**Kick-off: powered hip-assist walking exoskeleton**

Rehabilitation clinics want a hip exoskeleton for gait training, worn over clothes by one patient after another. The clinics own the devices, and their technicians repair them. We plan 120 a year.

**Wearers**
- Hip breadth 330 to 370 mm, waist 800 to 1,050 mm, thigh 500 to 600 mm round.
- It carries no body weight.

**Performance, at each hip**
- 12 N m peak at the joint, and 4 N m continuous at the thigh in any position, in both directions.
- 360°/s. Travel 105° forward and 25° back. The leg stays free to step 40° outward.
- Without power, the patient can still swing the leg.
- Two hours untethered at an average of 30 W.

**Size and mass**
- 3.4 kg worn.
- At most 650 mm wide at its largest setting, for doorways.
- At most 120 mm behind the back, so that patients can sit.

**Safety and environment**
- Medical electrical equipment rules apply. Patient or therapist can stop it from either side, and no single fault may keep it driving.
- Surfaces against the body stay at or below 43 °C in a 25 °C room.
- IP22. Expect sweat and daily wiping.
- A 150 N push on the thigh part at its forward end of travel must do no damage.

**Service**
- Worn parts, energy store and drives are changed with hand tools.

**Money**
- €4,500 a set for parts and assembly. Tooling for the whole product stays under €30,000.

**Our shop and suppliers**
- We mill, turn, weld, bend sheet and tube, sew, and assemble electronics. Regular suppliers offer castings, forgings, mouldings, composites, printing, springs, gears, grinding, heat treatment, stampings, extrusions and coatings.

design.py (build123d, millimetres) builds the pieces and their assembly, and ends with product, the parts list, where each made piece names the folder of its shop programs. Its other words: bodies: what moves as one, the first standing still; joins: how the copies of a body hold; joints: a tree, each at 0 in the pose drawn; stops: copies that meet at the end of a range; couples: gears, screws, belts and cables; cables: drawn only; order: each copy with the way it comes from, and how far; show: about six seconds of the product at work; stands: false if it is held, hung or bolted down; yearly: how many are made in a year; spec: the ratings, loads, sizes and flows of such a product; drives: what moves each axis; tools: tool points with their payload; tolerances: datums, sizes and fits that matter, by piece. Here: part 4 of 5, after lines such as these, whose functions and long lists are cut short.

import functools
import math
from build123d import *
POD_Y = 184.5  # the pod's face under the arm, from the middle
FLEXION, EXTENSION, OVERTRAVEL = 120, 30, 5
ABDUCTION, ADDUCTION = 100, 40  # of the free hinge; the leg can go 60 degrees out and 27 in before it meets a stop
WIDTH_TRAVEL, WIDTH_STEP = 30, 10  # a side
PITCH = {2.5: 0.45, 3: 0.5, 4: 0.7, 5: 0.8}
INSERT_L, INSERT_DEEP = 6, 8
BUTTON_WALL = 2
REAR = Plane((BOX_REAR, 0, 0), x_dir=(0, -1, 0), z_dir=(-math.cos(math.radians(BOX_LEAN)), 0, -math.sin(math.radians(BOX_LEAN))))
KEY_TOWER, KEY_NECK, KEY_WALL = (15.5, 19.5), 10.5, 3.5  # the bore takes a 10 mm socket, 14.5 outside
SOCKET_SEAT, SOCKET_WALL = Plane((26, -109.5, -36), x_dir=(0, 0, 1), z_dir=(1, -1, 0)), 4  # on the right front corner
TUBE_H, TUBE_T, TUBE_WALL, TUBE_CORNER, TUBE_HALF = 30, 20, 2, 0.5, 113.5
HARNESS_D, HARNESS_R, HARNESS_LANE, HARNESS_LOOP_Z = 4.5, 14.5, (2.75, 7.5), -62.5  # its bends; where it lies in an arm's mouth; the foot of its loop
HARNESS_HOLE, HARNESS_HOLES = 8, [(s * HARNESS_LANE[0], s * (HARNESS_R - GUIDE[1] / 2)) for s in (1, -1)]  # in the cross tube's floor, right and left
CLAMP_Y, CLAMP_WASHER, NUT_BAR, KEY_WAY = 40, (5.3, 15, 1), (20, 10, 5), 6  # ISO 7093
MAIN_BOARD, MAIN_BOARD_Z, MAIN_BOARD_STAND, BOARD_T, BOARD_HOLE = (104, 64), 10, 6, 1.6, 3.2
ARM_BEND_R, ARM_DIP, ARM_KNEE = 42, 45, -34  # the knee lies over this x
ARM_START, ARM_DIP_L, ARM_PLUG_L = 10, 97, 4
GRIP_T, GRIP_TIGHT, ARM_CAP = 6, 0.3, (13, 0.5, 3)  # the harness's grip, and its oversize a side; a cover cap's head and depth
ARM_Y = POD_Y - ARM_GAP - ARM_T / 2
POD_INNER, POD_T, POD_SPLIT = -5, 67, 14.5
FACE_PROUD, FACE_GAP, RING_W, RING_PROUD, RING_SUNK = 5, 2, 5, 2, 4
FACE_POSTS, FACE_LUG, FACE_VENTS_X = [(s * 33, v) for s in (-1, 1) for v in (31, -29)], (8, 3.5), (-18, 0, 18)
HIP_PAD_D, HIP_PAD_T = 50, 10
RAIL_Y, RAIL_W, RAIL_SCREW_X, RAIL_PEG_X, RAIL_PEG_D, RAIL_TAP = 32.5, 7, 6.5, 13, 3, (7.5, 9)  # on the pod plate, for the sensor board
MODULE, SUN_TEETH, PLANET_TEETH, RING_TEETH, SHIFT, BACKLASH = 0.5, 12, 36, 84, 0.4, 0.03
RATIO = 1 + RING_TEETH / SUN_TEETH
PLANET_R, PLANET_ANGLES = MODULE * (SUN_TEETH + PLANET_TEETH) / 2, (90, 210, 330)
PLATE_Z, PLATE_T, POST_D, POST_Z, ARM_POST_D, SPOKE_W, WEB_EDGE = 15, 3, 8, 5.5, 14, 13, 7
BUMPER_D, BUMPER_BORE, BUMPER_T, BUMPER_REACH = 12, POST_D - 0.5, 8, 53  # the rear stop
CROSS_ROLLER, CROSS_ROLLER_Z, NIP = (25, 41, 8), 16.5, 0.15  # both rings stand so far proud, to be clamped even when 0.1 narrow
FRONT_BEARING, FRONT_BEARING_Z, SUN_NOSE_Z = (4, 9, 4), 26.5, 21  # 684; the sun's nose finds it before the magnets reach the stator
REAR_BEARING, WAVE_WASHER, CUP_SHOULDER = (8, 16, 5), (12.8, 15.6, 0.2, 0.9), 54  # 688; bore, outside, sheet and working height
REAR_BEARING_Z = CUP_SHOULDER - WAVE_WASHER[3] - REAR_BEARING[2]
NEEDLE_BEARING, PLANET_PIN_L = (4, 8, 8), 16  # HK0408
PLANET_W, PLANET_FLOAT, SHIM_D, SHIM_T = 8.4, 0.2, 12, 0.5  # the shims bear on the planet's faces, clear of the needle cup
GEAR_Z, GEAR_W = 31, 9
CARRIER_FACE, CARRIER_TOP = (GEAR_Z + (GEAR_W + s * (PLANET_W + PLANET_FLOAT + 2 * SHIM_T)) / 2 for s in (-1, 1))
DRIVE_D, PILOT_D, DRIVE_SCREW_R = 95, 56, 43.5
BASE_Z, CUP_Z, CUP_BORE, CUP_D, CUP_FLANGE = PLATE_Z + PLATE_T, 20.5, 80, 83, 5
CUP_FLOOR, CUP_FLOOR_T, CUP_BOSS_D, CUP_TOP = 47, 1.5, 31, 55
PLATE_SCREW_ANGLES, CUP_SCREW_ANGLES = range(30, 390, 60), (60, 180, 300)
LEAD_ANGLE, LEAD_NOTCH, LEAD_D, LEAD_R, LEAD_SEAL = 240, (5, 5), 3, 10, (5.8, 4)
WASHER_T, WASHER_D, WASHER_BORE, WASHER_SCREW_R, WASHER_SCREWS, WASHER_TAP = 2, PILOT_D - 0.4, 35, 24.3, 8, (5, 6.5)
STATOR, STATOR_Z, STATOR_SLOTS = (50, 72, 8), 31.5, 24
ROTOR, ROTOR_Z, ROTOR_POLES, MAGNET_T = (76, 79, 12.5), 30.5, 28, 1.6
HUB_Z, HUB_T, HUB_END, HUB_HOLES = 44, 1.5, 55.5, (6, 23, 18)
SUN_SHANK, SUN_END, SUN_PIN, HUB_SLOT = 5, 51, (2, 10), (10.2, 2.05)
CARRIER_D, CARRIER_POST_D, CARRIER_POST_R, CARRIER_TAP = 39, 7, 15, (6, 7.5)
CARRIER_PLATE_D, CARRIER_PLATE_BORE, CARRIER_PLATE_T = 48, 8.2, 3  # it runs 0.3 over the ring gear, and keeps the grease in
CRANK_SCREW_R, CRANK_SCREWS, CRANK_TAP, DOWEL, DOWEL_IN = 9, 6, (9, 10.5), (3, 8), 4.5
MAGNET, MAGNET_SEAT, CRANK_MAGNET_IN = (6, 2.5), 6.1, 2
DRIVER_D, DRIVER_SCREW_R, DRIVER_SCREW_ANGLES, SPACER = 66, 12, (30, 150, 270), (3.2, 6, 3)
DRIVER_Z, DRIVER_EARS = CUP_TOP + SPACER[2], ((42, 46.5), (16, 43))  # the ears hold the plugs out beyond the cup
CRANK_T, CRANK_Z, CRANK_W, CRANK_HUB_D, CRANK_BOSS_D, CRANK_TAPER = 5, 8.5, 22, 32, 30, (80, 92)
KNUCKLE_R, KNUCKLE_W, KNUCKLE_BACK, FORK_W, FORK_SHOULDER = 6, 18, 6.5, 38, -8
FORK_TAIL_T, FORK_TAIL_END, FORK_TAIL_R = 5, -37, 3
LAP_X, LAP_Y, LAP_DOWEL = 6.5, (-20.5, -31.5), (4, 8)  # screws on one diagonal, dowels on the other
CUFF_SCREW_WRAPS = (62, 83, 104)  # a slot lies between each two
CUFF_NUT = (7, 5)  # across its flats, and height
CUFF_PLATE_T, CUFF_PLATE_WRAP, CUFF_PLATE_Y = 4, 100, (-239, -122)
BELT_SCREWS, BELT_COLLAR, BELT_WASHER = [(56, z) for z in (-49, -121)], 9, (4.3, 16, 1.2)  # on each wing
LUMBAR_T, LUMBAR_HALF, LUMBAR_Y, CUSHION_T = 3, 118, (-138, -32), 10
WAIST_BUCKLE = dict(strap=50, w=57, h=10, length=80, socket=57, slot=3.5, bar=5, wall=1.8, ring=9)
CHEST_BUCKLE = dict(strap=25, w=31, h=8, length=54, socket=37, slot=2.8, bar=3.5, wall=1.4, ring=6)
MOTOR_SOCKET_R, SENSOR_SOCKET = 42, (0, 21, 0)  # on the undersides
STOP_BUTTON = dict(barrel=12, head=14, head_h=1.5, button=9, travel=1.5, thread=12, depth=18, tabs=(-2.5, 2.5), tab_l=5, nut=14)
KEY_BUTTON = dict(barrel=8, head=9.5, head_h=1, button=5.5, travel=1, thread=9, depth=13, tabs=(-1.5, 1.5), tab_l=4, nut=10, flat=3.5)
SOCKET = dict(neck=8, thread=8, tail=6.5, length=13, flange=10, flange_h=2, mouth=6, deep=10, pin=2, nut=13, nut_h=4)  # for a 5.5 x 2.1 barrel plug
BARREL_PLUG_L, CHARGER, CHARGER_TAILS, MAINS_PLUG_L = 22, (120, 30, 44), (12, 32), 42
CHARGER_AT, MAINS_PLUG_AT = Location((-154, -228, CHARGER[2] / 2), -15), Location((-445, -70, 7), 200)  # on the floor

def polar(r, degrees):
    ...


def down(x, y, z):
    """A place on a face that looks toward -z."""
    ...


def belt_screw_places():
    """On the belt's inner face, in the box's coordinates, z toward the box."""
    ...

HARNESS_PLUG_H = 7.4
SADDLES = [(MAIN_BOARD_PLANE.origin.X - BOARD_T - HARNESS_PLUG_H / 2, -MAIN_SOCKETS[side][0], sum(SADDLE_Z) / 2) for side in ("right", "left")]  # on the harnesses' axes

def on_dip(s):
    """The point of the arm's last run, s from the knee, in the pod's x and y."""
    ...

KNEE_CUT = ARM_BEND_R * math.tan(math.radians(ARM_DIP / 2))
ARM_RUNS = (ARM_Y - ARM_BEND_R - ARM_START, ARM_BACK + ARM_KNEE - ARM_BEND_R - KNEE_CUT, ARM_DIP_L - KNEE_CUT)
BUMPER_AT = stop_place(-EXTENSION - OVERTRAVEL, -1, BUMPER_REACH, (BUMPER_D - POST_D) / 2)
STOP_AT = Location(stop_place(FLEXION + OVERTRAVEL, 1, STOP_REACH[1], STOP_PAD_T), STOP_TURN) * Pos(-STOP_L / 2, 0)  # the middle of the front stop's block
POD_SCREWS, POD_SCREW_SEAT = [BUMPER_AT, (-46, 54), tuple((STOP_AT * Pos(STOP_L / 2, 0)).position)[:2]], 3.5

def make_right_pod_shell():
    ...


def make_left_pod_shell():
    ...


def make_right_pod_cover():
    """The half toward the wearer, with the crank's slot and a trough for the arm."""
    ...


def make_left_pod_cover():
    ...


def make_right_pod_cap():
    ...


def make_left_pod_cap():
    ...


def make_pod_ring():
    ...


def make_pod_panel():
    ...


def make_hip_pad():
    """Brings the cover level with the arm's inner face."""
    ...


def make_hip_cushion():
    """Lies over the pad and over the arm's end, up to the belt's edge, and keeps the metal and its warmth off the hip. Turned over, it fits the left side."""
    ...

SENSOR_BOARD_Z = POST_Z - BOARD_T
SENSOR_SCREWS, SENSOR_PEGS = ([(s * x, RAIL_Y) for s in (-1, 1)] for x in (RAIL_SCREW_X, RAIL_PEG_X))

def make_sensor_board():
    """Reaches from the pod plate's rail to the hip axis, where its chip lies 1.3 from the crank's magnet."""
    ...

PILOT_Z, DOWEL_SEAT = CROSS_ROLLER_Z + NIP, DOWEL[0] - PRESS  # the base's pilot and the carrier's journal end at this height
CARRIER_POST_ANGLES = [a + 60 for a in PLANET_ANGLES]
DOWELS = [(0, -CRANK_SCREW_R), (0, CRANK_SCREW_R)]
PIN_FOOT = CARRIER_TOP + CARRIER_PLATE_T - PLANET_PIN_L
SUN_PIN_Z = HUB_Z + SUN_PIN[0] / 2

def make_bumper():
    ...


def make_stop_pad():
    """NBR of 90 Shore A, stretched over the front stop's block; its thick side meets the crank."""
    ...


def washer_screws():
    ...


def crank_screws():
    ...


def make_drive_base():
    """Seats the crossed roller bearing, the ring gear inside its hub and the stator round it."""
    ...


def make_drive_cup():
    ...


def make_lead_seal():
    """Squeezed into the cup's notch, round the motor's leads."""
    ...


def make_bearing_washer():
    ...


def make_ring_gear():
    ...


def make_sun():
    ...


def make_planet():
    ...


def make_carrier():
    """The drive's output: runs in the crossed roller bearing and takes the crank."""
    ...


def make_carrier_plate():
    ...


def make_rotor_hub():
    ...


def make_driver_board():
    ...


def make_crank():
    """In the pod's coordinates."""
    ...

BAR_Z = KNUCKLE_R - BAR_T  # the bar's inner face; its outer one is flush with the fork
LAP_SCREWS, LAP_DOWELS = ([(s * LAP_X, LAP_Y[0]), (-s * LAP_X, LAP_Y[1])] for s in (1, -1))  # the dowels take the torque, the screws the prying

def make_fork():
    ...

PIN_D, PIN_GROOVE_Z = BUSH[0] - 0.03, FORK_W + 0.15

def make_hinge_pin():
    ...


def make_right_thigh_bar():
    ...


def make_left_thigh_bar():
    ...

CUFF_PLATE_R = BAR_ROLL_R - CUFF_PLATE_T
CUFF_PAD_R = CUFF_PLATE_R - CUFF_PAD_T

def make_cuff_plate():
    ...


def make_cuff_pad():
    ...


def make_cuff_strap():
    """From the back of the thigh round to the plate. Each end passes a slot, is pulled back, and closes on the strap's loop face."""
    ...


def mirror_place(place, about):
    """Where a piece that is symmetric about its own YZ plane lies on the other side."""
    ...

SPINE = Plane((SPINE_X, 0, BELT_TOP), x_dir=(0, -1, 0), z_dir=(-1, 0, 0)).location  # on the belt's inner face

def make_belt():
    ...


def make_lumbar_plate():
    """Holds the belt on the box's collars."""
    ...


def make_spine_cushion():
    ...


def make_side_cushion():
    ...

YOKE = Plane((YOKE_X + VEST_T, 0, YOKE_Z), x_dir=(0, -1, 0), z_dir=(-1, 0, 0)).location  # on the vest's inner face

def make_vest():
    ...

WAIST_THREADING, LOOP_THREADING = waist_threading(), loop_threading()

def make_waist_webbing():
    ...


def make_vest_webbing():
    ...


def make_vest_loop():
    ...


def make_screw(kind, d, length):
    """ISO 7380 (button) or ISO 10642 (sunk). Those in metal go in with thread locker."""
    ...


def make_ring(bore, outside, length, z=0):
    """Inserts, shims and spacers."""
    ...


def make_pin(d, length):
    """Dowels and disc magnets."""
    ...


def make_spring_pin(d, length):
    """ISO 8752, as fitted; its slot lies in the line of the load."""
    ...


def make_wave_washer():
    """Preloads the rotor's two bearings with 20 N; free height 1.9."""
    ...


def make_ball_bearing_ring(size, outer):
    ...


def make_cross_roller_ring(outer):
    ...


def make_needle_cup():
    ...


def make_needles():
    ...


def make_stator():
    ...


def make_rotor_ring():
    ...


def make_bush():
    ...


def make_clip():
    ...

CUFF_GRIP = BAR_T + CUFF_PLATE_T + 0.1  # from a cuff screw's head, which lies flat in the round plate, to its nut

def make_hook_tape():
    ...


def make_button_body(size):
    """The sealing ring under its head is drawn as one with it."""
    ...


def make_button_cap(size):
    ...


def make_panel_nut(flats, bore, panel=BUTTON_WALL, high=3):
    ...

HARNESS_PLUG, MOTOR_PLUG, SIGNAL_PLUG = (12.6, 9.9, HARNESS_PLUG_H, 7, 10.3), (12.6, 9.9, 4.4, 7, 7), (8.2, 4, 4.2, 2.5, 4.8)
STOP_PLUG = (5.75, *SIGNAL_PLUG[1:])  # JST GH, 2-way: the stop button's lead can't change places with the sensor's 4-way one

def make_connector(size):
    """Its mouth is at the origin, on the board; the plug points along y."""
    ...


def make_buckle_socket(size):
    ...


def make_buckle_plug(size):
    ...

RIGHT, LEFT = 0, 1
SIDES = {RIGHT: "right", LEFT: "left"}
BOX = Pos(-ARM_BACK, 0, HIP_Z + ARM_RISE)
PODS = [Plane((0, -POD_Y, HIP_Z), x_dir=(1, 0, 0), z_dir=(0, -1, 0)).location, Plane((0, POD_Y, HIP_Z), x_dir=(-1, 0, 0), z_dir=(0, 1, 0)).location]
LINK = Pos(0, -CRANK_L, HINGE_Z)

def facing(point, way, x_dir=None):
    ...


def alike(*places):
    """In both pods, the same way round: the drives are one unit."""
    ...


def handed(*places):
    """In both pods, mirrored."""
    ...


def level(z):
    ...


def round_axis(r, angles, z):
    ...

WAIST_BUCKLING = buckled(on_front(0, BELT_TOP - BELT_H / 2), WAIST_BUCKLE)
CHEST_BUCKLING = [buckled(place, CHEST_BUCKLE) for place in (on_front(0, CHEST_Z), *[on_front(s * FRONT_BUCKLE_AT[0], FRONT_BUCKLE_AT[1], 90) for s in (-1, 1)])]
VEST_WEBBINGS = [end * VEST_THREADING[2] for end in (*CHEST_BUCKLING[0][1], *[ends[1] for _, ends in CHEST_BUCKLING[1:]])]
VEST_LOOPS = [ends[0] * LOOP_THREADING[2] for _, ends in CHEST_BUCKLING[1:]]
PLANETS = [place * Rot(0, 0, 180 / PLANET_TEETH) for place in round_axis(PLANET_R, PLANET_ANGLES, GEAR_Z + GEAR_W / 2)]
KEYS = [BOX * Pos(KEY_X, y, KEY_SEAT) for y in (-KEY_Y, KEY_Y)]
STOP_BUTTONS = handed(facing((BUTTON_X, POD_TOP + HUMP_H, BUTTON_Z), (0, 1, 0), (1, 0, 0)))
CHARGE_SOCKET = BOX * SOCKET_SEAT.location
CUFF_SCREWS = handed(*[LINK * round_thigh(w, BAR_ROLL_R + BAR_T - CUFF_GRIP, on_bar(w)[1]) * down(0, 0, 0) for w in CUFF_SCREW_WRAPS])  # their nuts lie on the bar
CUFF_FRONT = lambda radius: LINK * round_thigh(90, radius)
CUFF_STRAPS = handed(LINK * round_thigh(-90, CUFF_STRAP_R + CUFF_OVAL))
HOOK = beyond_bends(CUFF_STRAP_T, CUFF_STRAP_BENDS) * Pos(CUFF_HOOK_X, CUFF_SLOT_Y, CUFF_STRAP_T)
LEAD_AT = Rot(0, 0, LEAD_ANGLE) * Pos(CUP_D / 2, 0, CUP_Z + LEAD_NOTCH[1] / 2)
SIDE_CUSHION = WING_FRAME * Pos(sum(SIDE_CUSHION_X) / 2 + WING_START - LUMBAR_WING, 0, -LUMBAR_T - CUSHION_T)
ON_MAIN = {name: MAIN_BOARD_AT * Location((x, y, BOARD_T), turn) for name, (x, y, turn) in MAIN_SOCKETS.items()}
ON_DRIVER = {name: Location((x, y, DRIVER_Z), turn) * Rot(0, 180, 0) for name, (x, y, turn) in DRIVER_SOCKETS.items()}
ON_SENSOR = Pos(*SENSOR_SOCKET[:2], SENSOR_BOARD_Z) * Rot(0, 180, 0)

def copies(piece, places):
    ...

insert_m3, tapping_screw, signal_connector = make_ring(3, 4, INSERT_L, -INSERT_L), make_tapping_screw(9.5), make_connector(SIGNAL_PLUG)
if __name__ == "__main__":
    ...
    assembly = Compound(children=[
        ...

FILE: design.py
        PODS[RIGHT] * make_right_pod_shell(),  # Right pod shell-1
        PODS[LEFT] * make_left_pod_shell(),  # Left pod shell-1
        PODS[RIGHT] * make_right_pod_cover(),  # Right pod cover-1
        PODS[LEFT] * make_left_pod_cover(),  # Left pod cover-1
        PODS[RIGHT] * make_right_pod_cap(),  # Right pod cap-1
        PODS[LEFT] * make_left_pod_cap(),  # Left pod cap-1
        *copies(make_pod_ring(), PODS),  # Pod ring
        *copies(make_pod_panel(), PODS),  # Pod panel
        *copies(tapping_screw, alike(*[down(x, y, POD_T - RING_SUNK - FACE_LUG[1]) for x, y in FACE_POSTS])),  # Pod panel screw
        *copies(insert_m3, handed(*[down(x, y, BASE_Z) for x, y in POD_SCREWS])),  # Pod insert
        *copies(make_screw("button", 3, 20), handed(*[down(x, y, POD_SCREW_SEAT) for x, y in POD_SCREWS])),  # Pod screw
        *copies(make_button_body(STOP_BUTTON), STOP_BUTTONS),  # Stop button body
        *copies(make_button_cap(STOP_BUTTON), STOP_BUTTONS),  # Stop button cap
        *copies(make_panel_nut(STOP_BUTTON["nut"], STOP_BUTTON["barrel"]), STOP_BUTTONS),  # Stop button nut
        *copies(make_hip_pad(), alike(down(0, 0, POD_INNER))),  # Hip pad
        *copies(make_hip_cushion(), [PODS[RIGHT] * level(POD_INNER - 2 * HIP_PAD_T), PODS[LEFT] * level(POD_INNER - HIP_PAD_T) * Rot(0, 180, 0)]),  # Hip cushion
        *copies(make_sensor_board(), alike(level(SENSOR_BOARD_Z))),  # Sensor board
        *copies(make_screw("button", 3, 8), alike(*[down(x, y, SENSOR_BOARD_Z) for x, y in SENSOR_SCREWS])),  # Sensor screw
        *copies(make_bumper(), handed(Pos(*BUMPER_AT, PLATE_Z - BUMPER_T))),  # Bumper
        *copies(make_stop_pad(), handed(STOP_AT * level(PLATE_Z - BUMPER_T))),  # Stop pad
        *copies(make_screw("sunk", 3, 10), alike(*[down(*polar(DRIVE_SCREW_R, a), PLATE_Z) for a in PLATE_SCREW_ANGLES])),  # Drive screw
        *copies(make_drive_base(), PODS),  # Drive base
        *copies(make_drive_cup(), PODS),  # Drive cup
        *copies(make_lead_seal(), alike(LEAD_AT * Rot(0, 90, 0))),  # Lead seal
        *copies(make_screw("sunk", 2.5, 6), alike(*[down(*polar(DRIVE_SCREW_R, a), BASE_Z) for a in CUP_SCREW_ANGLES])),  # Cup screw
        *copies(make_cross_roller_ring(True), alike(level(CROSS_ROLLER_Z))),  # Output bearing outer ring
        *copies(make_cross_roller_ring(False), alike(level(CROSS_ROLLER_Z))),  # Output bearing inner ring
        *copies(make_bearing_washer(), alike(level(CROSS_ROLLER_Z - WASHER_T))),  # Bearing washer
        *copies(make_screw("sunk", 2.5, 6), alike(*[down(x, y, CROSS_ROLLER_Z - WASHER_T) for x, y in washer_screws()])),  # Washer screw
        *copies(make_ring_gear(), alike(level(GEAR_Z))),  # Ring gear
        *copies(make_stator(), alike(level(STATOR_Z))),  # Stator
        *copies(make_rotor_ring(), alike(level(ROTOR_Z))),  # Rotor ring
        *copies(make_rotor_hub(), PODS),  # Rotor hub
        *copies(make_sun(), PODS),  # Sun
        *copies(make_spring_pin(*SUN_PIN), alike(facing((-SUN_PIN[1] / 2, 0, SUN_PIN_Z), (1, 0, 0), (0, 0, 1)))),  # Sun pin
        *copies(make_pin(*MAGNET), alike(level(HUB_END - MAGNET[1]))),  # Rotor magnet
        *copies(make_ball_bearing_ring(FRONT_BEARING, True), alike(level(FRONT_BEARING_Z))),  # Front bearing outer ring
        *copies(make_ball_bearing_ring(FRONT_BEARING, False), alike(level(FRONT_BEARING_Z))),  # Front bearing inner ring
        *copies(make_ball_bearing_ring(REAR_BEARING, True), alike(level(REAR_BEARING_Z))),  # Rear bearing outer ring
        *copies(make_ball_bearing_ring(REAR_BEARING, False), alike(level(REAR_BEARING_Z))),  # Rear bearing inner ring
        *copies(make_wave_washer(), alike(level(CUP_SHOULDER - WAVE_WASHER[3]))),  # Wave washer
        *copies(make_carrier(), PODS),  # Carrier
        *copies(make_pin(NEEDLE_BEARING[0], PLANET_PIN_L), alike(*round_axis(PLANET_R, PLANET_ANGLES, PIN_FOOT))),  # Planet pin
        *copies(make_ring(NEEDLE_BEARING[0] + 0.1, SHIM_D, SHIM_T), alike(*[place for z in (CARRIER_FACE, CARRIER_TOP - SHIM_T) for place in round_axis(PLANET_R, PLANET_ANGLES, z)])),  # Shim
        *copies(make_planet(), alike(*PLANETS)),  # Planet
        *copies(make_needle_cup(), alike(*PLANETS)),  # Needle cup
        *copies(make_needles(), alike(*PLANETS)),  # Needles

        *copies(make_carrier_plate(), alike(level(CARRIER_TOP))),  # Carrier plate
        *copies(make_screw("sunk", 3, 8), alike(*round_axis(CARRIER_POST_R, CARRIER_POST_ANGLES, CARRIER_TOP + CARRIER_PLATE_T))),  # Carrier screw
        *copies(make_ring(*SPACER), alike(*round_axis(DRIVER_SCREW_R, DRIVER_SCREW_ANGLES, CUP_TOP))),  # Spacer
        *copies(make_driver_board(), alike(level(DRIVER_Z))),  # Driver board
        *copies(make_connector(MOTOR_PLUG), alike(ON_DRIVER["motor"])),  # Motor connector
        *copies(make_connector(STOP_PLUG), alike(ON_DRIVER["stop"])),  # Stop connector
        *copies(make_screw("button", 3, 10), alike(*round_axis(DRIVER_SCREW_R, DRIVER_SCREW_ANGLES, DRIVER_Z + BOARD_T))),  # Driver screw
        *copies(make_crank(), PODS),  # Crank
        *copies(make_pin(*DOWEL), alike(*[Pos(x, y, PILOT_Z + DOWEL_IN - DOWEL[1]) for x, y in DOWELS])),  # Dowel
        *copies(make_screw("sunk", 3, 16), alike(*[down(x, y, CRANK_Z) for x, y in crank_screws()])),  # Crank screw
        *copies(make_pin(*MAGNET), alike(level(CRANK_Z + CRANK_MAGNET_IN - MAGNET[1]))),  # Crank magnet
        *copies(make_bush(), alike(*[LINK * facing((s * KNUCKLE_W / 2, 0, 0), (s, 0, 0)) for s in (-1, 1)])),  # Bush
        *copies(make_fork(), alike(LINK)),  # Fork
        *copies(make_hinge_pin(), handed(LINK * facing((-FORK_W / 2, 0, 0), (1, 0, 0)))),  # Hinge pin
        *copies(make_clip(), [pod * LINK * facing((s * (PIN_GROOVE_Z + 0.05 - FORK_W / 2), 0, 0), (s, 0, 0), (0, -1, 0)) for pod, s in zip(PODS, (1, -1))]),  # Clip
        PODS[RIGHT] * LINK * make_right_thigh_bar(),  # Right thigh bar-1
        PODS[LEFT] * LINK * make_left_thigh_bar(),  # Left thigh bar-1
        *copies(make_screw("sunk", 4, 10), alike(*[LINK * down(x, y, BAR_Z - FORK_TAIL_T) for x, y in LAP_SCREWS])),  # Fork screw
        *copies(make_pin(*LAP_DOWEL), alike(*[LINK * Pos(x, y, BAR_Z - FORK_TAIL_T) for x, y in LAP_DOWELS])),  # Fork dowel
        *copies(make_cuff_plate(), handed(CUFF_FRONT(CUFF_PLATE_R))),  # Cuff plate
        *copies(make_screw("button", 4, 16), CUFF_SCREWS),  # Cuff screw
        *copies(make_panel_nut(CUFF_NUT[0], 4, CUFF_GRIP, CUFF_NUT[1]), CUFF_SCREWS),  # Cuff nut
        *copies(make_cuff_pad(), handed(CUFF_FRONT(CUFF_PAD_R))),  # Cuff pad
        *copies(make_cuff_strap(), CUFF_STRAPS),  # Cuff strap
        *copies(make_hook_tape(), [strap * place for strap in CUFF_STRAPS for place in (HOOK, mirror_place(HOOK, Plane.YZ))]),  # Hook tape
        SPINE * make_belt(),  # Belt-1
        YOKE * make_vest(),  # Vest-1
        SPINE * level(-LUMBAR_T) * make_lumbar_plate(),  # Lumbar plate-1
        *copies(make_ring(4, 5, INSERT_L, -INSERT_L), [BOX * place * down(0, 0, 0) for place in belt_screw_places()]),  # Belt insert
        *copies(make_ring(*BELT_WASHER), [BOX * place * down(0, 0, -LUMBAR_T) for place in belt_screw_places()]),  # Belt washer
        *copies(make_screw("button", 4, 10), [BOX * place * down(0, 0, -LUMBAR_T - BELT_WASHER[2]) for place in belt_screw_places()]),  # Belt screw
        SPINE * level(-LUMBAR_T - CUSHION_T) * make_spine_cushion(),  # Spine cushion-1
        *copies(make_side_cushion(), [SIDE_CUSHION, mirror_place(SIDE_CUSHION, Plane.XZ)]),  # Side cushion
        WAIST_BUCKLING[0] * make_buckle_socket(WAIST_BUCKLE),  # Waist buckle socket-1
        WAIST_BUCKLING[0] * make_buckle_plug(WAIST_BUCKLE),  # Waist buckle plug-1
        *copies(make_waist_webbing(), [end * WAIST_THREADING[2] for end in WAIST_BUCKLING[1]]),  # Waist webbing
        *copies(make_buckle_socket(CHEST_BUCKLE), [place for place, _ in CHEST_BUCKLING]),  # Vest buckle socket
        *copies(make_buckle_plug(CHEST_BUCKLE), [place for place, _ in CHEST_BUCKLING]),  # Vest buckle plug
        *copies(make_vest_webbing(), VEST_WEBBINGS),  # Vest webbing
        *copies(make_vest_loop(), VEST_LOOPS),  # Vest loop
    ])


# ================================================================ the product
WHITE, GREY, SILVER, BLACK = "#e9ebee paint", "#8d939b paint", "anodised aluminium", "black fabric"
ALU, ALU_HARD, GEAR_STEEL = "aluminium 6061-T6", "aluminium 7075-T6", "case-hardening steel 16MnCr5"
MOTOR = "frameless outer-rotor brushless motor 79 x 8, bore 50, 24 V, 0.25 N m/A, 0.75 N m rated, 1.7 N m peak"
CROSSED = "crossed roller bearing 25 x 41 x 8, split outer ring, sealed both sides, 3.83 kN"
NEEDLED = "drawn cup needle bearing HK0408, 4 x 8 x 8"
STOP_NAME = "panel push button 12 mm, latching, normally closed, flush, IP65 with sealing ring, 2 A"
POWER_NAME = "panel push button 8 mm, latching, flush, IP65 with sealing ring, 30 V 1 A"
KEY_NAME = "panel push button 8 mm, momentary, flush, IP65 with sealing ring, 24 V 1 A"
PER_SIDE = {"Hook tape": 2, "Arm screw": 2, "Cover cap": 2, "Pod panel screw": 4, "Pod insert": 3, "Pod screw": 3, "Sensor screw": 2, "Drive screw": 6, "Cup screw": 3,
            "Washer screw": WASHER_SCREWS, "Planet pin": 3, "Shim": 6,
            "Planet": 3, "Needle cup": 3, "Needles": 3, "Carrier screw": 3, "Spacer": 3, "Driver screw": 3, "Dowel": 2, "Crank screw": CRANK_SCREWS, "Bush": 2,
            "Fork screw": 2, "Fork dowel": 2, "Cuff screw": len(CUFF_SCREW_WRAPS), "Cuff nut": len(CUFF_SCREW_WRAPS), "Signal connector": 2}
HALF_PITCH = 1.25 / 2  # of the signal plugs
HANDED = ("arm", "pod plate", "pod shell", "pod cover", "pod cap", "thigh bar")


def made(material, finish, *names, **words):
    return {name: {"folder": name.lower().replace(" ", "_"), "material": material, "finish": finish, **words} for name in names}


def bought(name, *names, **words):
    return {piece: {"bought": name, **words} for piece in names}


def thread(male, d, pitch, start, end):
    return [{"male": male, "d": d, "pitch": pitch, "from": [0, 0, start], "to": [0, 0, end]}]


def pair(name):
    return [f"{side.title()} {name}" for side in SIDES.values()]


def numbered(piece, count, first=1):
    return [f"{piece}-{first + k}" for k in range(count)]


def of(side, *pieces):
    """The copies of these pieces on one side."""
    return [name for piece in pieces for name in ([f"{pair(piece)[side]}-1"] if piece in HANDED else numbered(piece, PER_SIDE.get(piece, 1), 1 + side * PER_SIDE.get(piece, 1)))]


def joined(how, host, guests):
    return [[guest, host, how] for guest in guests]


def at(place, *point):
    return [round(v, 2) for v in (place * Pos(*point)).position]


def along(place, *way):
    return [round(v, 4) for v in (place * Pos(*way)).position - place.position]


def put(names, way=None, travel=60, **words):
    return {"put": [names] if isinstance(names, str) else names, **({"from": way, "travel": travel} if way else {}), **words}


def side_bodies(side):
    s = SIDES[side]
    return {
        f"{s} arm": of(side, "arm", "Nut bar", "Clamp washer", "Clamp screw", "Arm plug", "Arm screw", "Arm bush", "pod plate", "pod shell", "pod cover", "pod cap", "Pod ring",
                       "Pod panel", "Pod panel screw", "Pod insert", "Pod screw", "Cable grip", "Cover cap", "Hip cushion", "Stop pad",
                       "Stop button body", "Stop button nut", "Hip pad", "Sensor board", "Sensor screw", "Signal connector", "Harness connector", "Motor connector",
                       "Stop connector", "Bumper", "Drive screw", "Drive base", "Drive cup", "Lead seal",
                       "Cup screw", "Output bearing outer ring", "Bearing washer", "Washer screw", "Ring gear", "Stator", "Rear bearing outer ring", "Wave washer",
                       "Spacer",
                       "Driver board", "Driver screw"),
        f"{s} stop button": of(side, "Stop button cap"),
        f"{s} crank": of(side, "Carrier", "Output bearing inner ring", "Front bearing outer ring", "Planet pin", "Shim", "Needles", "Carrier plate", "Carrier screw",
                         "Crank", "Dowel", "Crank screw", "Crank magnet", "Bush"),
        f"{s} rotor": of(side, "Rotor hub", "Rotor ring", "Sun", "Sun pin", "Rotor magnet", "Front bearing inner ring", "Rear bearing inner ring"),
        **{f"{s} planet {k + 1}": list(two) for k, two in enumerate(zip(of(side, "Planet"), of(side, "Needle cup")))},
        f"{s} thigh": of(side, "Fork", "Hinge pin", "Clip", "thigh bar", "Fork screw", "Fork dowel", "Cuff plate", "Cuff screw", "Cuff nut", "Cuff pad", "Cuff strap", "Hook tape")}


def side_joins(side):
    one = lambda piece: of(side, piece)[0]
    join = lambda how, host, *guests: joined(how, one(host), of(side, *guests))
    return [*join("press", "Carrier", "Planet pin", "Dowel", "Front bearing outer ring", "Output bearing inner ring"),
            *join("press", "Sun", "Sun pin", "Rotor hub"), *join("press", "Drive cup", "Lead seal"),
            *join("press", "Rotor hub", "Rear bearing inner ring"), *join("press", "Crank", "Bush"), *join("press", "pod plate", "Bumper", "Stop pad"),
            *join("press", "Fork", "Fork dowel"), *join("press", "arm", "Cable grip", "Cover cap"),
            *join("press", "pod shell", "Pod insert"),  # knurled, and set with heat
            *[[cup, planet, "press"] for cup, planet in zip(of(side, "Needle cup"), of(side, "Planet"))],
            *join("glue", "Drive base", "Ring gear", "Stator"), *join("glue", "Rotor hub", "Rotor ring", "Rotor magnet"), *join("glue", "Crank", "Crank magnet"),
            *join("glue", "pod shell", "Pod ring", "pod cap"), *join("glue", "pod cover", "Hip pad"), *join("glue", "arm", "Arm plug", "Nut bar"),
            *join("glue", "pod plate", "Arm bush"),
            *join("glue", "Hip pad", "Hip cushion"),  # by hook-and-loop tape, on pad and arm; peeled off to reach the arm's screws
            *join("solder", "Driver board", "Harness connector", "Motor connector", "Stop connector"), *joined("solder", one("Driver board"), of(side, "Signal connector")[:1]),
            *joined("solder", one("Sensor board"), of(side, "Signal connector")[1:]),
            *join("snap", "Hinge pin", "Clip"),
            # the cloth-faced pad is tacked on by hand through the vents, round the four 5 mm webs of the top and bottom rows; the needle pierces only the pad, 12 or more from the bar
            *join("sew", "Cuff plate", "Cuff pad"), *join("tie", "Cuff plate", "Cuff strap"), *join("sew", "Cuff strap", "Hook tape")]


def button_joint(name, on, place, size):
    return {"name": name, "type": "slide", "on": on, "moves": name, "at": at(place, 0, 0, size["head_h"]), "axis": along(place, 0, 0, -1), "range": [0, size["travel"]]}


def side_joints(side):
    s, pod, outward = SIDES[side], PODS[side], 2 * side - 1
    hinge = lambda name, on, point, **words: {"name": f"{s} {name}", "type": "hinge", "on": f"{s} {on}", "moves": f"{s} {name}", "at": point, "axis": [0, -1, 0], **words}
    return [{"name": f"{s} width", "type": "slide", "on": "frame", "moves": f"{s} arm", "at": at(BOX, 0, outward * CLAMP_Y, 0), "axis": [0, outward, 0],
             "range": [0, WIDTH_TRAVEL], "holds_by": [of(side, "Clamp screw")[0], "Cross tube-1"]},
            # the controller's limits; stop pad and bumper stand OVERTRAVEL beyond them
            hinge("hip", "arm", at(pod, 0, 0, CROSS_ROLLER_Z + CROSS_ROLLER[2] / 2), moves=f"{s} crank", range=[-EXTENSION, FLEXION]),
            # a free hinge: the wearer's leg moves it and holds it where it stands. To cross fully, the other leg has to step out of the way
            hinge("abduction", "crank", at(pod * LINK, 0, 0, 0), moves=f"{s} thigh", axis=[outward, 0, 0], range=[-ADDUCTION, ABDUCTION], holds_by="load",
                  after={f"{SIDES[1 - side]} hip": CROSSING_STEP}),
            button_joint(f"{s} stop button", f"{s} arm", STOP_BUTTONS[side], STOP_BUTTON),
            hinge("rotor", "arm", at(pod, 0, 0, REAR_BEARING_Z + REAR_BEARING[2] / 2)),
            *[hinge(f"planet {k + 1}", "crank", at(pod * place, 0, 0, 0)) for k, place in enumerate(PLANETS)]]


def side_stops(side):
    return [*[{"joint": f"{SIDES[side]} width", "at": end, "between": [*of(side, "Clamp screw"), "Cross tube-1"]} for end in (0, WIDTH_TRAVEL)],
            *[{"joint": f"{SIDES[side]} abduction", "at": end, "between": of(side, "Fork", "Crank")} for end in (-ADDUCTION, ABDUCTION)]]


def side_couples(side):
    s, planets = SIDES[side], of(side, "Planet")
    return [*[{"follows": f"{s} planet {k + 1}", "drive": f"{s} hip", "ratio": -RING_TEETH / PLANET_TEETH, "between": [planet, *of(side, "Ring gear")], "planet": True}
              for k, planet in enumerate(planets)],
            {"follows": f"{s} rotor", "drive": f"{s} hip", "ratio": RATIO, "between": [*of(side, "Sun"), planets[0]], "planet": True}]


def side_groups(side):
    """The pod with its arm, and the thigh link, each built aside."""
    s, pod = SIDES[side], PODS[side]
    out, inside, front, rear, up, below = along(pod, 0, 0, 1), along(pod, 0, 0, -1), [1, 0, 0], [-1, 0, 0], [0, 0, 1], [0, 0, -1]
    step = lambda way, *pieces, travel=60: put(of(side, *pieces), way, travel)
    group = lambda name, *steps: {"group": f"{s} {name}", "steps": list(steps)}
    fit = lambda name, way, travel=60: put(f"@{s} {name}", way, travel)
    shims, signal, bushes = of(side, "Shim"), of(side, "Signal connector"), of(side, "Bush")[::1 - 2 * side]
    planets = zip(of(side, "Planet"), of(side, "Needle cup"), of(side, "Needles"))
    dip = [*polar(1, -ARM_DIP)]
    return [
        *[group(f"planet {k + 1}", put(planet), put([cup, needles], out, 20)) for k, (planet, cup, needles) in enumerate(planets)],
        group("carrier", step(None, "Carrier"), step(inside, "Dowel"), step(out, "Planet pin"), step(out, "Front bearing outer ring", "Front bearing inner ring"),
              put(shims[:3], out, 30),
              *[fit(f"planet {k + 1}", out, 30) for k in range(3)], put(shims[3:], out, 30), step(out, "Carrier plate"), step(out, "Carrier screw")),
        group("rotor", step(None, "Sun"), step(front, "Sun pin"), step(out, "Rotor hub"), step(inside, "Rotor ring"), step(out, "Rotor magnet"),
              step(out, "Rear bearing outer ring", "Rear bearing inner ring")),
        group("driver", step(None, "Driver board"), put([*of(side, "Harness connector", "Motor connector", "Stop connector"), signal[0]], inside, 20)),
        group("crank", step(None, "Crank"), put(bushes[0], rear, 20), put(bushes[1], front, 20), step(inside, "Crank magnet")),
        group("plate", step(None, "pod plate"), step(out, "Arm bush"), step(inside, "Bumper", "Stop pad")),
        group("sensor", step(None, "Sensor board"), put(signal[1], inside, 20)),
        # teeth and needles get 2 g of lithium complex gear grease, NLGI 1, for life; it stays between the output bearing's seals and the carrier plate
        group("drive", step(None, "Drive base"), step(inside, "Output bearing outer ring", "Output bearing inner ring"), step(inside, "Bearing washer"),
              step(inside, "Washer screw"), step(out, "Ring gear"), step(out, "Stator"),
              fit("carrier", out), fit("rotor", out), step(out, "Wave washer"), step(out, "Drive cup"), step(inside, "Cup screw"),
              step(along(pod * LEAD_AT, 1, 0, 0), "Lead seal", travel=15), step(out, "Spacer"), fit("driver", out), step(out, "Driver screw"),
              fit("plate", inside), step(inside, "Drive screw"), fit("crank", inside), step(inside, "Crank screw"),
              fit("sensor", inside), step(inside, "Sensor screw")),
        group("cap", step(None, "pod cap"), step(up, "Stop button body", "Stop button cap"), step(below, "Stop button nut")),
        group("shell", step(None, "pod shell"), step(inside, "Pod insert"), step(out, "Pod ring"), step(out, "Pod panel"), step(inside, "Pod panel screw", travel=80),
              fit("cap", inside)),
        group("cover", step(None, "pod cover"), step(inside, "Hip pad")),
        group("arm", step(None, "arm"), step(inside, "Nut bar", travel=80), step([dip[0], 0, dip[1]], "Arm plug"), step(inside, "Cable grip", travel=20)),
        # the harness is drawn in and all leads are plugged while the drive lies open; the shell goes on last, and comes off with the arm in place
        group("side", fit("drive", None), fit("cover", inside), fit("arm", inside), step(inside, "Arm screw"), fit("shell", out, 80), step(inside, "Pod screw"),
              step(inside, "Cover cap"), step(inside, "Hip cushion")),
        group("fork", step(None, "Fork"), step(out, "Fork dowel", travel=20)),
        group("link", step(None, "thigh bar"), fit("fork", inside), step(inside, "Fork screw"), step(rear, "Cuff plate"),
              *[put(screw, along(place, 0, 0, 1), 20) for screw, place in zip(of(side, "Cuff screw"), CUFF_SCREWS[len(CUFF_SCREW_WRAPS) * side:])],
              *[put(nut, along(place, 0, 0, -1), 20) for nut, place in zip(of(side, "Cuff nut"), CUFF_SCREWS[len(CUFF_SCREW_WRAPS) * side:])],
              put(of(side, "Cuff pad"), rear, 60), put(of(side, "Cuff strap"), in_place="threaded"), step(below, "Hook tape", travel=70))]


def wire(d, finish, *points):
    """points: (body, place, point, direction), each in the coordinates of its place."""
    return {"d": d, "finish": finish, "through": [[body, at(place, *point), along(place, *Vector(way).normalized())] for body, place, point, way in points]}


def from_plug(body, place, size, way=1, x=0):
    return body, place, (x, size[3], size[2] / 2), (0, way, 0)


def cores(colours, route):
    """A lead of single wires, side by side; route(k) gives the points of the one that lies k half pitches off the middle."""
    return [wire(1.1, f"{colour} rubber", *route(2 * k + 1 - len(colours))) for k, colour in enumerate(colours)]


def from_tab(body, place, size, k):
    return body, place, (k * size["tabs"][1], 0, -size["depth"] - size["tab_l"]), (0, 0, -1)


def bent(body, place, *corners, radius=HARNESS_R):
    """The points of a cable that turns at this radius round each of these corners; the first and the last only give a direction."""
    points = []
    for before, corner, after in zip(*[[Vector(c) for c in corners[k:]] for k in range(3)]):
        into, out = (corner - before).normalized(), (after - corner).normalized()
        cut = radius * math.tan(math.radians(into.get_angle(out) / 2))
        arc = Edge.make_tangent_arc(corner - into * cut, into, corner + out * cut)
        steps = math.ceil(into.get_angle(out) / 30)
        for k in range(steps + 1):
            if not points or math.dist(points[-1][2], arc @ (k / steps)) > 1:
                points.append((body, place, tuple(arc @ (k / steps)), tuple(arc % (k / steps))))
    return points


def harness_loop(side):
    """From the tie under the plug, down in a U, and up through the guide. It is 95 long or more; the widest setting draws 30, and the U then keeps a radius of 15."""
    tie, y = Vector(SADDLES[side]), 2 * side - 1
    entry = Vector(*HARNESS_HOLES[side], tie.Z)
    r = (entry - tie).length / 2
    turn = Edge.make_tangent_arc(Vector(tie.X, tie.Y, HARNESS_LOOP_Z + r), (0, 0, -1), Vector(entry.X, entry.Y, HARNESS_LOOP_Z + r))
    return [("frame", BOX, tuple(tie), (0, 0, -1)), *[("frame", BOX, tuple(turn @ (k / 4)), tuple(turn % (k / 4))) for k in range(5)],
            *bent("frame", BOX, entry, (entry.X, entry.Y, HARNESS_LANE[1]), (entry.X, y * ARM_Y, HARNESS_LANE[1]))]


# The harness's corners in a pod: from the knee, off the arm's middle, and z; then x, y and z, past the stop button to its plug
THROUGH_BUSH = [(KNEE_CUT, 5, ARM_Y - POD_Y), (56, 8.6, -9.7), (74.5, 0.2, -10.5), (74.2, -0.8, 21.5)]
PAST_BUTTON = [(5.5, 64.5, 30.5), *[(0, y, DRIVER_Z - HARNESS_PLUG_H / 2) for y in (73.2, 0)]]


def side_cables(side):
    arm, pod, y, x = f"{SIDES[side]} arm", PODS[side], 2 * side - 1, 1 - 2 * side
    (lane, high), dip, lead = HARNESS_LANE, polar(1, -ARM_DIP), Rot(0, 0, LEAD_ANGLE)  # the harness lies over the nut bar, and beside the key's way to the arm screw
    in_dip = lambda s, off, z: (x * (on_dip(s)[0] - off * dip[1]), on_dip(s)[1] + off * dip[0], z)
    downhill, notch_z = (x * dip[0], dip[1], 0), CUP_Z + LEAD_NOTCH[1] / 2
    bow, plug_z = MOTOR_SOCKET_R + MOTOR_PLUG[3] + LEAD_R, DRIVER_Z - MOTOR_PLUG[2] / 2  # of the motor's lead
    across_top = [((4, 48, 39), (-1, 0, 0))] * side
    slack = [[((22, 60, 42), (1, -0.3, 0)), ((34, 47, 34), (1, -0.6, 0)), ((43, 45, 45), (0, 0.2, 1))],  # the shell lies beside the drive while this lead is plugged
             [((-14, 65, 45), (0.6, 0.4, 1)), ((2, 69, 52), (1, 0, 0)), ((24, 64, 40), (1, -0.4, 0)), ((36, 54, 47), (0, -0.2, 1))]][side]
    return [
        wire(HARNESS_D, "black rubber", from_plug("frame", ON_MAIN[SIDES[side]], HARNESS_PLUG), *harness_loop(side),
             (arm, BOX, (x * lane, y * (ARM_START + GRIP_T), high), (0, y, 0)), (arm, BOX, (0, y * (ARM_Y - ARM_BEND_R), high), (0, y, 0)),
             (arm, BOX, (ARM_BEND_R, y * ARM_Y, high - 1), (1, 0, 0)), (arm, BOX, (ARM_BEND_R + ARM_RUNS[1], y * ARM_Y, 5), (1, 0, 0)),
             (arm, pod, in_dip(*THROUGH_BUSH[0]), downhill),
             *bent(arm, pod, *[in_dip(*corner) for corner in THROUGH_BUSH], *[(x * px, py, pz) for px, py, pz in PAST_BUTTON])[:-1],
             from_plug(arm, pod * ON_DRIVER["harness"], HARNESS_PLUG, -1)),
        wire(LEAD_D, "red rubber", (arm, pod * lead, (30, 0, 27.4), (1, 0, -0.6)), (arm, pod * lead, (CUP_BORE / 2, 0, notch_z), (1, 0, 0)),
             *bent(arm, pod * lead, (0, 0, notch_z), (bow, 0, notch_z), (bow, 0, plug_z), (0, 0, plug_z), radius=LEAD_R)[:-1],
             from_plug(arm, pod * ON_DRIVER["motor"], MOTOR_PLUG, -1)),
        *cores(("red", "black", "blue", "yellow"), lambda k: [
            from_plug(arm, pod * ON_SENSOR, SIGNAL_PLUG, 1, -k * HALF_PITCH), (arm, pod, (k * HALF_PITCH, RAIL_Y + 4, 1.8), (0, 1, 0)),
            (arm, pod, (k * HALF_PITCH - x * 13, 47 + x * k * HALF_PITCH, 4), (-x, 0.4, 0.4)), *[(arm, pod, (k * HALF_PITCH - x * 24, 49, z), (0, 0, 1)) for z in (16, 28)],
            *[(arm, pod, (px, py, pz + k * HALF_PITCH), way) for (px, py, pz), way in across_top],
            (arm, pod, (k * HALF_PITCH - 16, 56, 48), (0, 0.1, 1)), from_plug(arm, pod * ON_DRIVER["sensor"], SIGNAL_PLUG, -1, -k * HALF_PITCH)]),
        *cores(("white", "black"), lambda k: [(arm, STOP_BUTTONS[side], (k * STOP_BUTTON["tabs"][1], -1, -STOP_BUTTON["depth"] - STOP_BUTTON["tab_l"] + 2), (0, -1, 0)),
                                              *[(arm, pod, (px, py + k * HALF_PITCH, pz), way) for (px, py, pz), way in slack],
                                              (arm, pod, (24, 57 + k * HALF_PITCH, 55), (-1, 0, 0)),
                                              from_plug(arm, pod * ON_DRIVER["stop"], STOP_PLUG, -1, k * HALF_PITCH)])]


def lead(d, first, points, last):
    """A cable of the frame that runs freely through these points."""
    ends = [Vector(at(first[0], *first[1])), *map(Vector, points), Vector(at(last[0], *last[1]))]
    return wire(d, "black rubber", ("frame", *first), *[("frame", Location(), tuple(p), tuple(b - a)) for a, p, b in zip(ends, ends[1:], ends[2:])], ("frame", *last))


STEP_FORWARD, STEP_BACK, SIDE_STEP, CROSSING_STEP, CHARGER_GRAMS, PLUGS_GRAMS = 45, -22, 50, 60, 130, 20
KEY_PIECES = {"power": "Power key", "mode": "Key"}
CLOSURES = [("Waist", 1, numbered("Waist webbing", 2)), ("Vest", 1, numbered("Vest webbing", 2)), ("Vest", 2, ["Vest loop-1", "Vest webbing-3"]),
            ("Vest", 3, ["Vest loop-2", "Vest webbing-4"])]  # each buckle, and the webbing at its socket and at its plug
product = {
    "name": "Hip-assist walking exoskeleton",
    "yearly": 120,
    "pieces": {
        **made("PA12", WHITE, "Box base", "Box shell", "Box lid", "Rear panel", "Pod panel", *pair("pod shell"), *pair("pod cover"), *pair("pod cap")),
        **made("PA12", GREY, "Panel border", "Gauge bezel", "Pod ring"), **made("PA12", "#a9adb3 paint", "End insert", "Arm plug"),
        **made("PA12", "white plastic", "Partition", "Arm bush", "Cable guide"),
        **made("acrylic", "#16171a plastic", "Gauge lens"), **made("foam", "dark grey foam", "Lid gasket"), **made("acetal (POM)", "white plastic", "Liner"),
        **made("foam", BLACK, "Hip pad", "Hip cushion", "Spine cushion", "Side cushion", "Cuff pad"),
        **made("rubber NBR", "black rubber", "Bumper", "Stop pad", "Lead seal", "Cable grip"),
        **made("FR4", "green", "Main board", "Driver board", "Sensor board"),
        **made("aluminium 6063-T6", SILVER, "Cross tube"), **made("mild steel S235", "zinc steel", "Nut bar"),
        **made(ALU, SILVER, *pair("arm"), "Bracket", "Drive base", "Drive cup", "Bearing washer"),
        **made(ALU_HARD, SILVER, *pair("pod plate"), "Crank", "Fork", *pair("thigh bar")), **made(ALU_HARD, "aluminium", "Carrier", "Carrier plate", "Rotor hub"),
        **made(GEAR_STEEL, "ground steel", "Sun", "Planet"), **made("alloy steel 42CrMo4", "steel", "Ring gear"),
        **made("stainless steel 420", "stainless steel", "Hinge pin"),
        **made("PP", "#d4d6d8 plastic", "Cuff plate"), **made("ABS", "black plastic", "Lumbar plate"),
        **made("fabric", BLACK, "Belt", "Vest", "Cuff strap", "Waist webbing", "Vest webbing", "Vest loop"),
        **made("PA12", "white plastic", "Tube bush"),
        **bought("ISO7380 M3x6", "Main board screw"), **bought("ISO7380 M3x8", "Partition screw", "Sensor screw", "Lid screw"), **bought("ISO7380 M3x10", "Box screw", "Driver screw"),
        **bought("ISO7380 M3x20", "Pod screw"),
        **bought("ISO7380 M4x10", "Belt screw"), **bought("ISO7380 M4x12", "Bracket screw"), **bought("ISO7380 M5x10", "Clamp screw", "Arm screw"),
        **bought("ISO10642 M2.5x6", "Cup screw", "Washer screw"), **bought("ISO10642 M3x8", "Carrier screw"), **bought("ISO10642 M3x10", "Drive screw"),
        **bought("ISO10642 M3x16", "Crank screw"), **bought("ISO10642 M4x10", "Fork screw", finish="stainless steel"),
        **bought("TAPPING 2.2x9.5", "Rear panel screw", "Pod panel screw"),
        **bought("large or penny washer ISO7093 M5, 15 x 1, zinc steel", "Clamp washer", material="steel", finish="zinc steel", grams=1.2),
        **bought("large or penny washer M4, 16 x 1.2, zinc steel", "Belt washer", material="steel", finish="zinc steel", grams=1.75),
        **bought("sew-on hook tape, 50 mm, cut to 30", "Hook tape", material="nylon fabric", finish=BLACK, grams=0.5),
        **bought("INSERT M3x6", "Box insert", "Partition insert", "Board insert", "Pod insert", "Lid insert"), **bought("INSERT M4x6", "Belt insert"),
        **bought("ISO2338 3x8", "Dowel"), **bought("ISO2338 4x8", "Fork dowel"), **bought("DIN6799 5", "Clip"), **bought("ISO7380 M4x16", "Cuff screw", finish="stainless steel"),
        **bought("lock nut with nylon ring, DIN 985 M4, stainless steel", "Cuff nut", material="stainless steel 304", finish="stainless steel", grams=1,
                 threads=thread(False, 4, PITCH[4], -CUFF_GRIP, -CUFF_GRIP - CUFF_NUT[1])),
        **bought("MAGNET 6x2.5", "Rotor magnet", "Crank magnet"),  # magnetised across the diameter
        **bought("BEARING 684", "Front bearing outer ring", "Front bearing inner ring"), **bought("BEARING 688", "Rear bearing outer ring", "Rear bearing inner ring"),
        **bought(CROSSED, "Output bearing outer ring", material="bearing steel", finish="ground steel", grams=29),
        **bought(CROSSED, "Output bearing inner ring", material="bearing steel", finish="ground steel", grams=21),
        **bought(NEEDLED, "Needle cup", material="case-hardened sheet steel", finish="bright steel", grams=0.88),
        **bought(NEEDLED, "Needles", material="bearing steel 100Cr6 needles in a steel cage", finish="bright steel", grams=0.72),
        **bought("hardened dowel pin 4 m6 x 16, steel, ISO 8734", "Planet pin", material="hardened steel, 60 HRC", finish="ground steel", grams=1.58),
        **bought("slotted spring pin ISO 8752 2 x 10, heavy duty, 2.82 kN", "Sun pin", material="spring steel", finish="oiled spring steel", grams=0.146, flexible=True),
        **bought("wave spring washer for bearing 625, 15.6 x 12.8 x 0.2, 20 N", "Wave washer", material="spring steel", finish="bright steel", grams=0.098,
                 flexible=True),
        **bought("cable tie 2.5 x 100, nylon, 80 N", "Cable tie", material="pa6", finish="white plastic", grams=0.17, flexible=True),
        **bought("push-in cover cap for a 10 mm hole, head 13, 3 deep, polyethylene", "Cover cap", material="pe", finish="grey plastic", grams=0.16),
        **bought("hardened thrust washer 4 x 12 x 0.5, steel", "Shim", material="hardened steel strip", finish="ground steel", grams=0.39),
        **bought("aluminium round spacer M3 x 3, plain, outside 6", "Spacer", material="aluminium", finish="aluminium", grams=0.16),
        **bought("flanged plain bush 6 x 8 x 8, flange 12, plastic", "Bush", material="filled pa6 with solid lubricant", finish="dark grey plastic", grams=0.35),
        **bought(MOTOR, "Stator", material="electrical steel and copper", finish="copper", grams=105),
        **bought(MOTOR, "Rotor ring", material="steel and magnets", finish="nickel", grams=55),
        **bought("lithium-ion battery pack 6S1P 18650 in a hard case with XT30 plug, 21.6 V 3.2 Ah, 15 A, with protection board and thermistor", "Battery",
                 material="cells in a pc-abs case", finish="dark grey plastic", grams=325),
        **bought(STOP_NAME, "Stop button body", material="stainless steel 304", finish="#4a2c26 paint", grams=5,
                 threads=thread(True, 12, 0.75, 0, -STOP_BUTTON["thread"])),
        **bought(STOP_NAME, "Stop button cap", material="stainless steel 304", finish="stainless steel", grams=0.8),
        **bought(STOP_NAME, "Stop button nut", material="nickel brass", finish="nickel", grams=1.1, threads=thread(False, 12, 0.75, -BUTTON_WALL, -BUTTON_WALL - 3)),
        **{piece: words for name, key in zip((POWER_NAME, KEY_NAME), KEY_PIECES.values()) for piece, words in {
            **bought(name, f"{key} body", material="brass", finish="nickel", grams=2.5, threads=thread(True, 8, 0.75, 0, -KEY_BUTTON["thread"])),
            **bought(name, f"{key} cap", material="brass", finish="white plastic", grams=0.3),
            **bought(name, f"{key} nut", material="brass", finish="nickel", grams=0.7, threads=thread(False, 8, 0.75, -KEY_WALL, -KEY_WALL - 3))}.items()},
        **bought("JACK 5.5x2.1", "Charge socket"),

        **bought("panel nut M8 x 1, brass", "Charge socket nut", material="brass", finish="nickel", grams=3,
                 threads=thread(False, 8, 1, -SOCKET_WALL, -SOCKET_WALL - SOCKET["nut_h"])),
        **bought("moulded DC barrel plug 5.5 x 2.1, 30 V 2 A", "Barrel plug", material="pvc and brass", finish="black plastic", grams=4),
        **bought("desktop charger, double insulated and fused, 230 V to 25.2 V 1 A", "Charger", material="pc-abs case", finish="black plastic", grams=CHARGER_GRAMS),
        **bought("moulded Euro plug, 250 V 2.5 A", "Mains plug", material="pvc and brass", finish="black plastic", grams=16),
        # each connector is drawn as one piece with its plug, which unlatches
        **bought("Micro-Fit 3.0 board socket 2 x 3 with plug, 8.5 A", "Harness connector", material="pa6", finish="black plastic", grams=2),
        **bought("Micro-Fit 3.0 board socket 1 x 3 with plug, 8.5 A", "Motor connector", material="pa6", finish="black plastic", grams=1.2),
        **bought("XT30 board socket, 15 A", "Battery connector", material="pa6", finish="yellow plastic", grams=1.2),
        **bought("JST GH board socket 4-way with plug, 1 A", "Signal connector", material="pa6", finish="white plastic", grams=0.3),
        **bought("JST GH board socket 2-way with plug, 1 A", "Stop connector", material="pa6", finish="white plastic", grams=0.2),
        **bought("side-release buckle 50 mm, adjustable at both ends, acetal, black", "Waist buckle socket", material="pom", finish="black plastic", grams=12.2),
        **bought("side-release buckle 50 mm, adjustable at both ends, acetal, black", "Waist buckle plug", material="pom", finish="black plastic", grams=10.8),
        **bought("side-release buckle 25 mm, adjustable at both ends, acetal, black", "Vest buckle socket", material="pom", finish="black plastic", grams=3.2),
        **bought("side-release buckle 25 mm, adjustable at both ends, acetal, black", "Vest buckle plug", material="pom", finish="black plastic", grams=2.8)},
    "bodies": {"frame": ["Box base-1"], **{f"{name} key": [f"{key} cap-1"] for name, key in KEY_PIECES.items()}, **side_bodies(RIGHT), **side_bodies(LEFT)},
    "joins": [
        # the inserts are knurled, and set with heat
        *joined("press", "Box shell-1", numbered("Box insert", 6)), *joined("press", "Box base-1", numbered("Partition insert", 4) + numbered("Belt insert", 4) + numbered("Lid insert", 2)),
        *joined("press", "Partition-1", numbered("Board insert", 4)),
        ["Panel border-1", "Box shell-1", "glue"], *joined("glue", "Rear panel-1", ["Gauge bezel-1", "Gauge lens-1"]), ["Lid gasket-1", "Box lid-1", "glue"],
        ["Box lid-1", "Box base-1", "snap"],
        *joined("glue", "Cross tube-1", numbered("Bracket", 2) + numbered("Tube bush", 2)), *joined("tie", "Partition-1", numbered("Cable tie", 2)),
        ["Barrel plug-1", "Charge socket-1", "press"],  # plugged in by hand for charging, and gripped by the socket's contact
        *joined("solder", "Main board-1", ["Battery connector-1", *numbered("Harness connector", 2, 3), *numbered("Signal connector", 3, 5)]),
        *joined("sew", "Belt-1", ["Vest-1", *numbered("Waist webbing", 2)]), *joined("sew", "Vest-1", numbered("Vest webbing", 4)),
        *joined("glue", "Lumbar plate-1", ["Spine cushion-1", *numbered("Side cushion", 2)]),  # by hook-and-loop tape, peeled off to reach the screws
        *side_joins(RIGHT), *side_joins(LEFT)],
    "joints": side_joints(RIGHT) + side_joints(LEFT) + [button_joint(f"{name} key", "frame", key, KEY_BUTTON) for name, key in zip(KEY_PIECES, KEYS)],
    "stops": side_stops(RIGHT) + side_stops(LEFT),
    "couples": side_couples(RIGHT) + side_couples(LEFT),
    # 0.75 N m rated and 1.7 N m peak, through 8:1 at 92%; no brake, so that the leg swings freely without power
    "drives": [{"joint": f"{SIDES[side]} hip", "by": of(side, "Stator", "Rotor ring"), "rated": 5.5, "peak": 12, "speed": 360, "brake": False} for side in SIDES],
    "tools": [{"on": plate, "at": at(place, 0, sum(CUFF_PLATE_Y) / 2, 0), "payload_kg": 1.6}
              for plate, place in zip(numbered("Cuff plate", 2), handed(CUFF_FRONT(CUFF_PLATE_R)))],
    # Rails: VBAT 21.6 V from the pack, 11 A peak, fuse 15 A. VDRV 21.6 V, behind two switches in series on the main board, 5.5 A peak to each pod.
    #   When the pack refuses the drives' braking current, a dump of 23 ohms on the main board holds VDRV at 26.1 V, under the gate drivers' 27 V.
    #   3.3 V 0.3 A from the main board's converter for controller, CAN, inertial sensor, buzzer and gauge; 3.3 V 0.1 A from each driver board's own converter.
    # Each motor (7 A peak): the bridge on its driver board, by the red three-core lead of 0.75 mm2. Rotor encoder: on the driver board, over the rotor's magnet.
    # Each hip's output sensor: the driver board's I2C input, by four wires. No brakes and no fans.
    # Each harness: 2 x 0.75 mm2 VDRV, the CAN pair and the stop loop's two wires, from the main board through the cross tube and the arm to the driver board.
    #   It is threaded with bare crimped contacts, which then go into their plugs. It is tied under its plug and gripped in the arm's mouth; the loop between gives the width.
    # Stop buttons: latching and normally closed, each by a 2-way plug to its driver board, and both in one loop. An open loop, or a watchdog that the controller
    #   fails to feed, clears a flip-flop on the main board, which opens the first switch (Q1, Q2) and cuts VDRV to both drives. Only the mode key sets it again.
    #   The loop also holds the second switch (Q3, Q4) directly, so that one failed switch can't keep the drives live. The controller proves both at each start.
    #   A short across one button's wires still leaves that button dead: the second contacts and their loop, due before release, are still missing here.
    # Power key: latching; it enables the main board's converter, so that all is dead while it is out. Mode key: to the flip-flop and the controller.
    # Pack: plugs straight into the main board. Charger: 230 V by its cord; 25.2 V 1 A by its lead to the charge socket, and through a diode to VBAT.
    "cables": [
        *side_cables(RIGHT), *side_cables(LEFT),
        # each key is wired to contacts 1 and 2 of its 4-way plug
        *[core for key, name in zip(KEYS, KEY_PIECES) for core in cores(("white", "black"), lambda k: [from_tab("frame", key, KEY_BUTTON, k), from_plug("frame", ON_MAIN[name], SIGNAL_PLUG, -1, (k + 2) * HALF_PITCH)])],
        wire(3, "grey rubber", ("frame", CHARGE_SOCKET, (0, 0, -SOCKET["length"]), (0, 0, -1)), ("frame", BOX, (-12, -86, -25), (-1, 0.4, 0.7)),
             ("frame", BOX, (-24.5, -73, -8), (-0.2, 1, 0.7)), from_plug("frame", ON_MAIN["charge"], SIGNAL_PLUG, -1)),
        lead(3.2, (CHARGE_SOCKET, (0, 0, BARREL_PLUG_L), (0, 0, 1)),
             [(-135, -150, 985), (-156, -190, 885), (-150, -213, 760), (-128, -222, 576), (-105, -226, 340), (-62, -238, 80)],
             (CHARGER_AT, (CHARGER[0] / 2 + CHARGER_TAILS[0], 0, 0), (-1, 0, 0))),
        lead(5, (CHARGER_AT, (-CHARGER[0] / 2 - CHARGER_TAILS[1], 0, 0), (-1, 0, 0)), [(-270, -170, 8), (-278, -125, 3), (-310, -74, 3), (-381, -54, 3)],
             (MAINS_PLUG_AT, (0, 0, 0), (1, 0, 0)))],
    "order": [
        *side_groups(RIGHT), *side_groups(LEFT),
        {"group": "panel", "steps": [put("Rear panel-1"), put("Gauge bezel-1", along(REAR.location, 0, 0, 1), 20),
                                     put("Gauge lens-1", along(REAR.location, 0, 0, 1), 20)]},
        {"group": "shell", "steps": [put("Box shell-1"), put(numbered("Box insert", 6), [1, 0, 0], 20), put("Panel border-1", along(REAR.location, 0, 0, 1), 40),
                                     put("@panel", along(REAR.location, 0, 0, 1), 40),
                                     put(numbered("Rear panel screw", 4), along(REAR.location, 0, 0, -1))]},
        {"group": "lid", "steps": [put("Box lid-1"), put("Lid gasket-1", [0, 0, -1], 20)]},
        {"group": "board", "steps": [put("Main board-1"),
                                     put(["Battery connector-1", *numbered("Harness connector", 2, 3), *numbered("Signal connector", 3, 5)], [-1, 0, 0], 20)]},
        {"group": "partition", "steps": [put("Partition-1"), put(numbered("Board insert", 4), [-1, 0, 0], 20)]},
        # each webbing runs round two bars of its buckle, is pinched under the outer one, and is drawn tight by its tail. The buckles are drawn shut
        {"group": "harness", "steps": [put("Belt-1"), put("Vest-1", [0, 0, 1], 160),
                                       *[step for kind, k, webs in CLOSURES for step in (put([f"{kind} buckle socket-{k}", f"{kind} buckle plug-{k}"], [1, 0, 0], 30),
                                                                                         *[put(web, in_place="threaded") for web in webs])]]},
        {"group": "lining", "steps": [put("Liner-2"), put("Cable guide-1", [1, 0, 0], 20), put("Liner-1", [1, 0, 0], 20)]},
        {"group": "frame", "steps": [put("Cross tube-1"), put("@lining", [0, 1, 0], 2 * TUBE_HALF + 5), put(numbered("Tube bush", 2), [0, 0, -1], 20),
                                     put("Bracket-1", [0, -1, 0]), put("Bracket-2", [0, 1, 0]), put("End insert-1", [0, -1, 0]), put("End insert-2", [0, 1, 0]),
                                     put("@right side", [0, -1, 0], 130), put("@left side", [0, 1, 0], 130),
                                     put(numbered("Clamp washer", 2), [1, 0, 0], 30), put(numbered("Clamp screw", 2), [1, 0, 0], 30)]},
        put("Box base-1"), put(numbered("Partition insert", 4), [-1, 0, 0], 20), put(numbered("Lid insert", 2), [0, 0, 1], 20),
        *[put(f"Belt insert-{k + 1}", along(place, 0, 0, -1), 20) for k, place in enumerate(belt_screw_places())],
        put("Charge socket-1", along(CHARGE_SOCKET, 0, 0, 1), 30), put("Charge socket nut-1", path=[along(CHARGE_SOCKET, 0, 0, -11), [-40, 0, 0]]),
        *[step for key in KEY_PIECES.values() for step in (put([f"{key} body-1", f"{key} cap-1"], [0, 0, 1], 30), put(f"{key} nut-1", [0, 0, -1], 30))],
        put("@frame", [-1, 0, 0], 80), put(numbered("Bracket screw", 4), [1, 0, 0]),
        put("@partition", [-1, 0, 0]), put(numbered("Partition screw", 4), [-1, 0, 0]), put("@board", [-1, 0, 0]), put(numbered("Main board screw", 4), [-1, 0, 0]),
        *[put(tie, in_place="tied") for tie in numbered("Cable tie", 2)],
        put("@shell", [-1, 0, 0], 90), put(numbered("Box screw", 6), [1, 0, 0]),
        put("@harness", path=[[10, 0, 0], [0, 0, 200]]), put("Lumbar plate-1", [1, 0, 0]),
        *[put(f"Belt {piece}-{k + 1}", along(place, 0, 0, -1), 30) for k, place in enumerate(belt_screw_places()) for piece in ("washer", "screw")],
        put(["Spine cushion-1", *numbered("Side cushion", 2)], [1, 0, 0]),
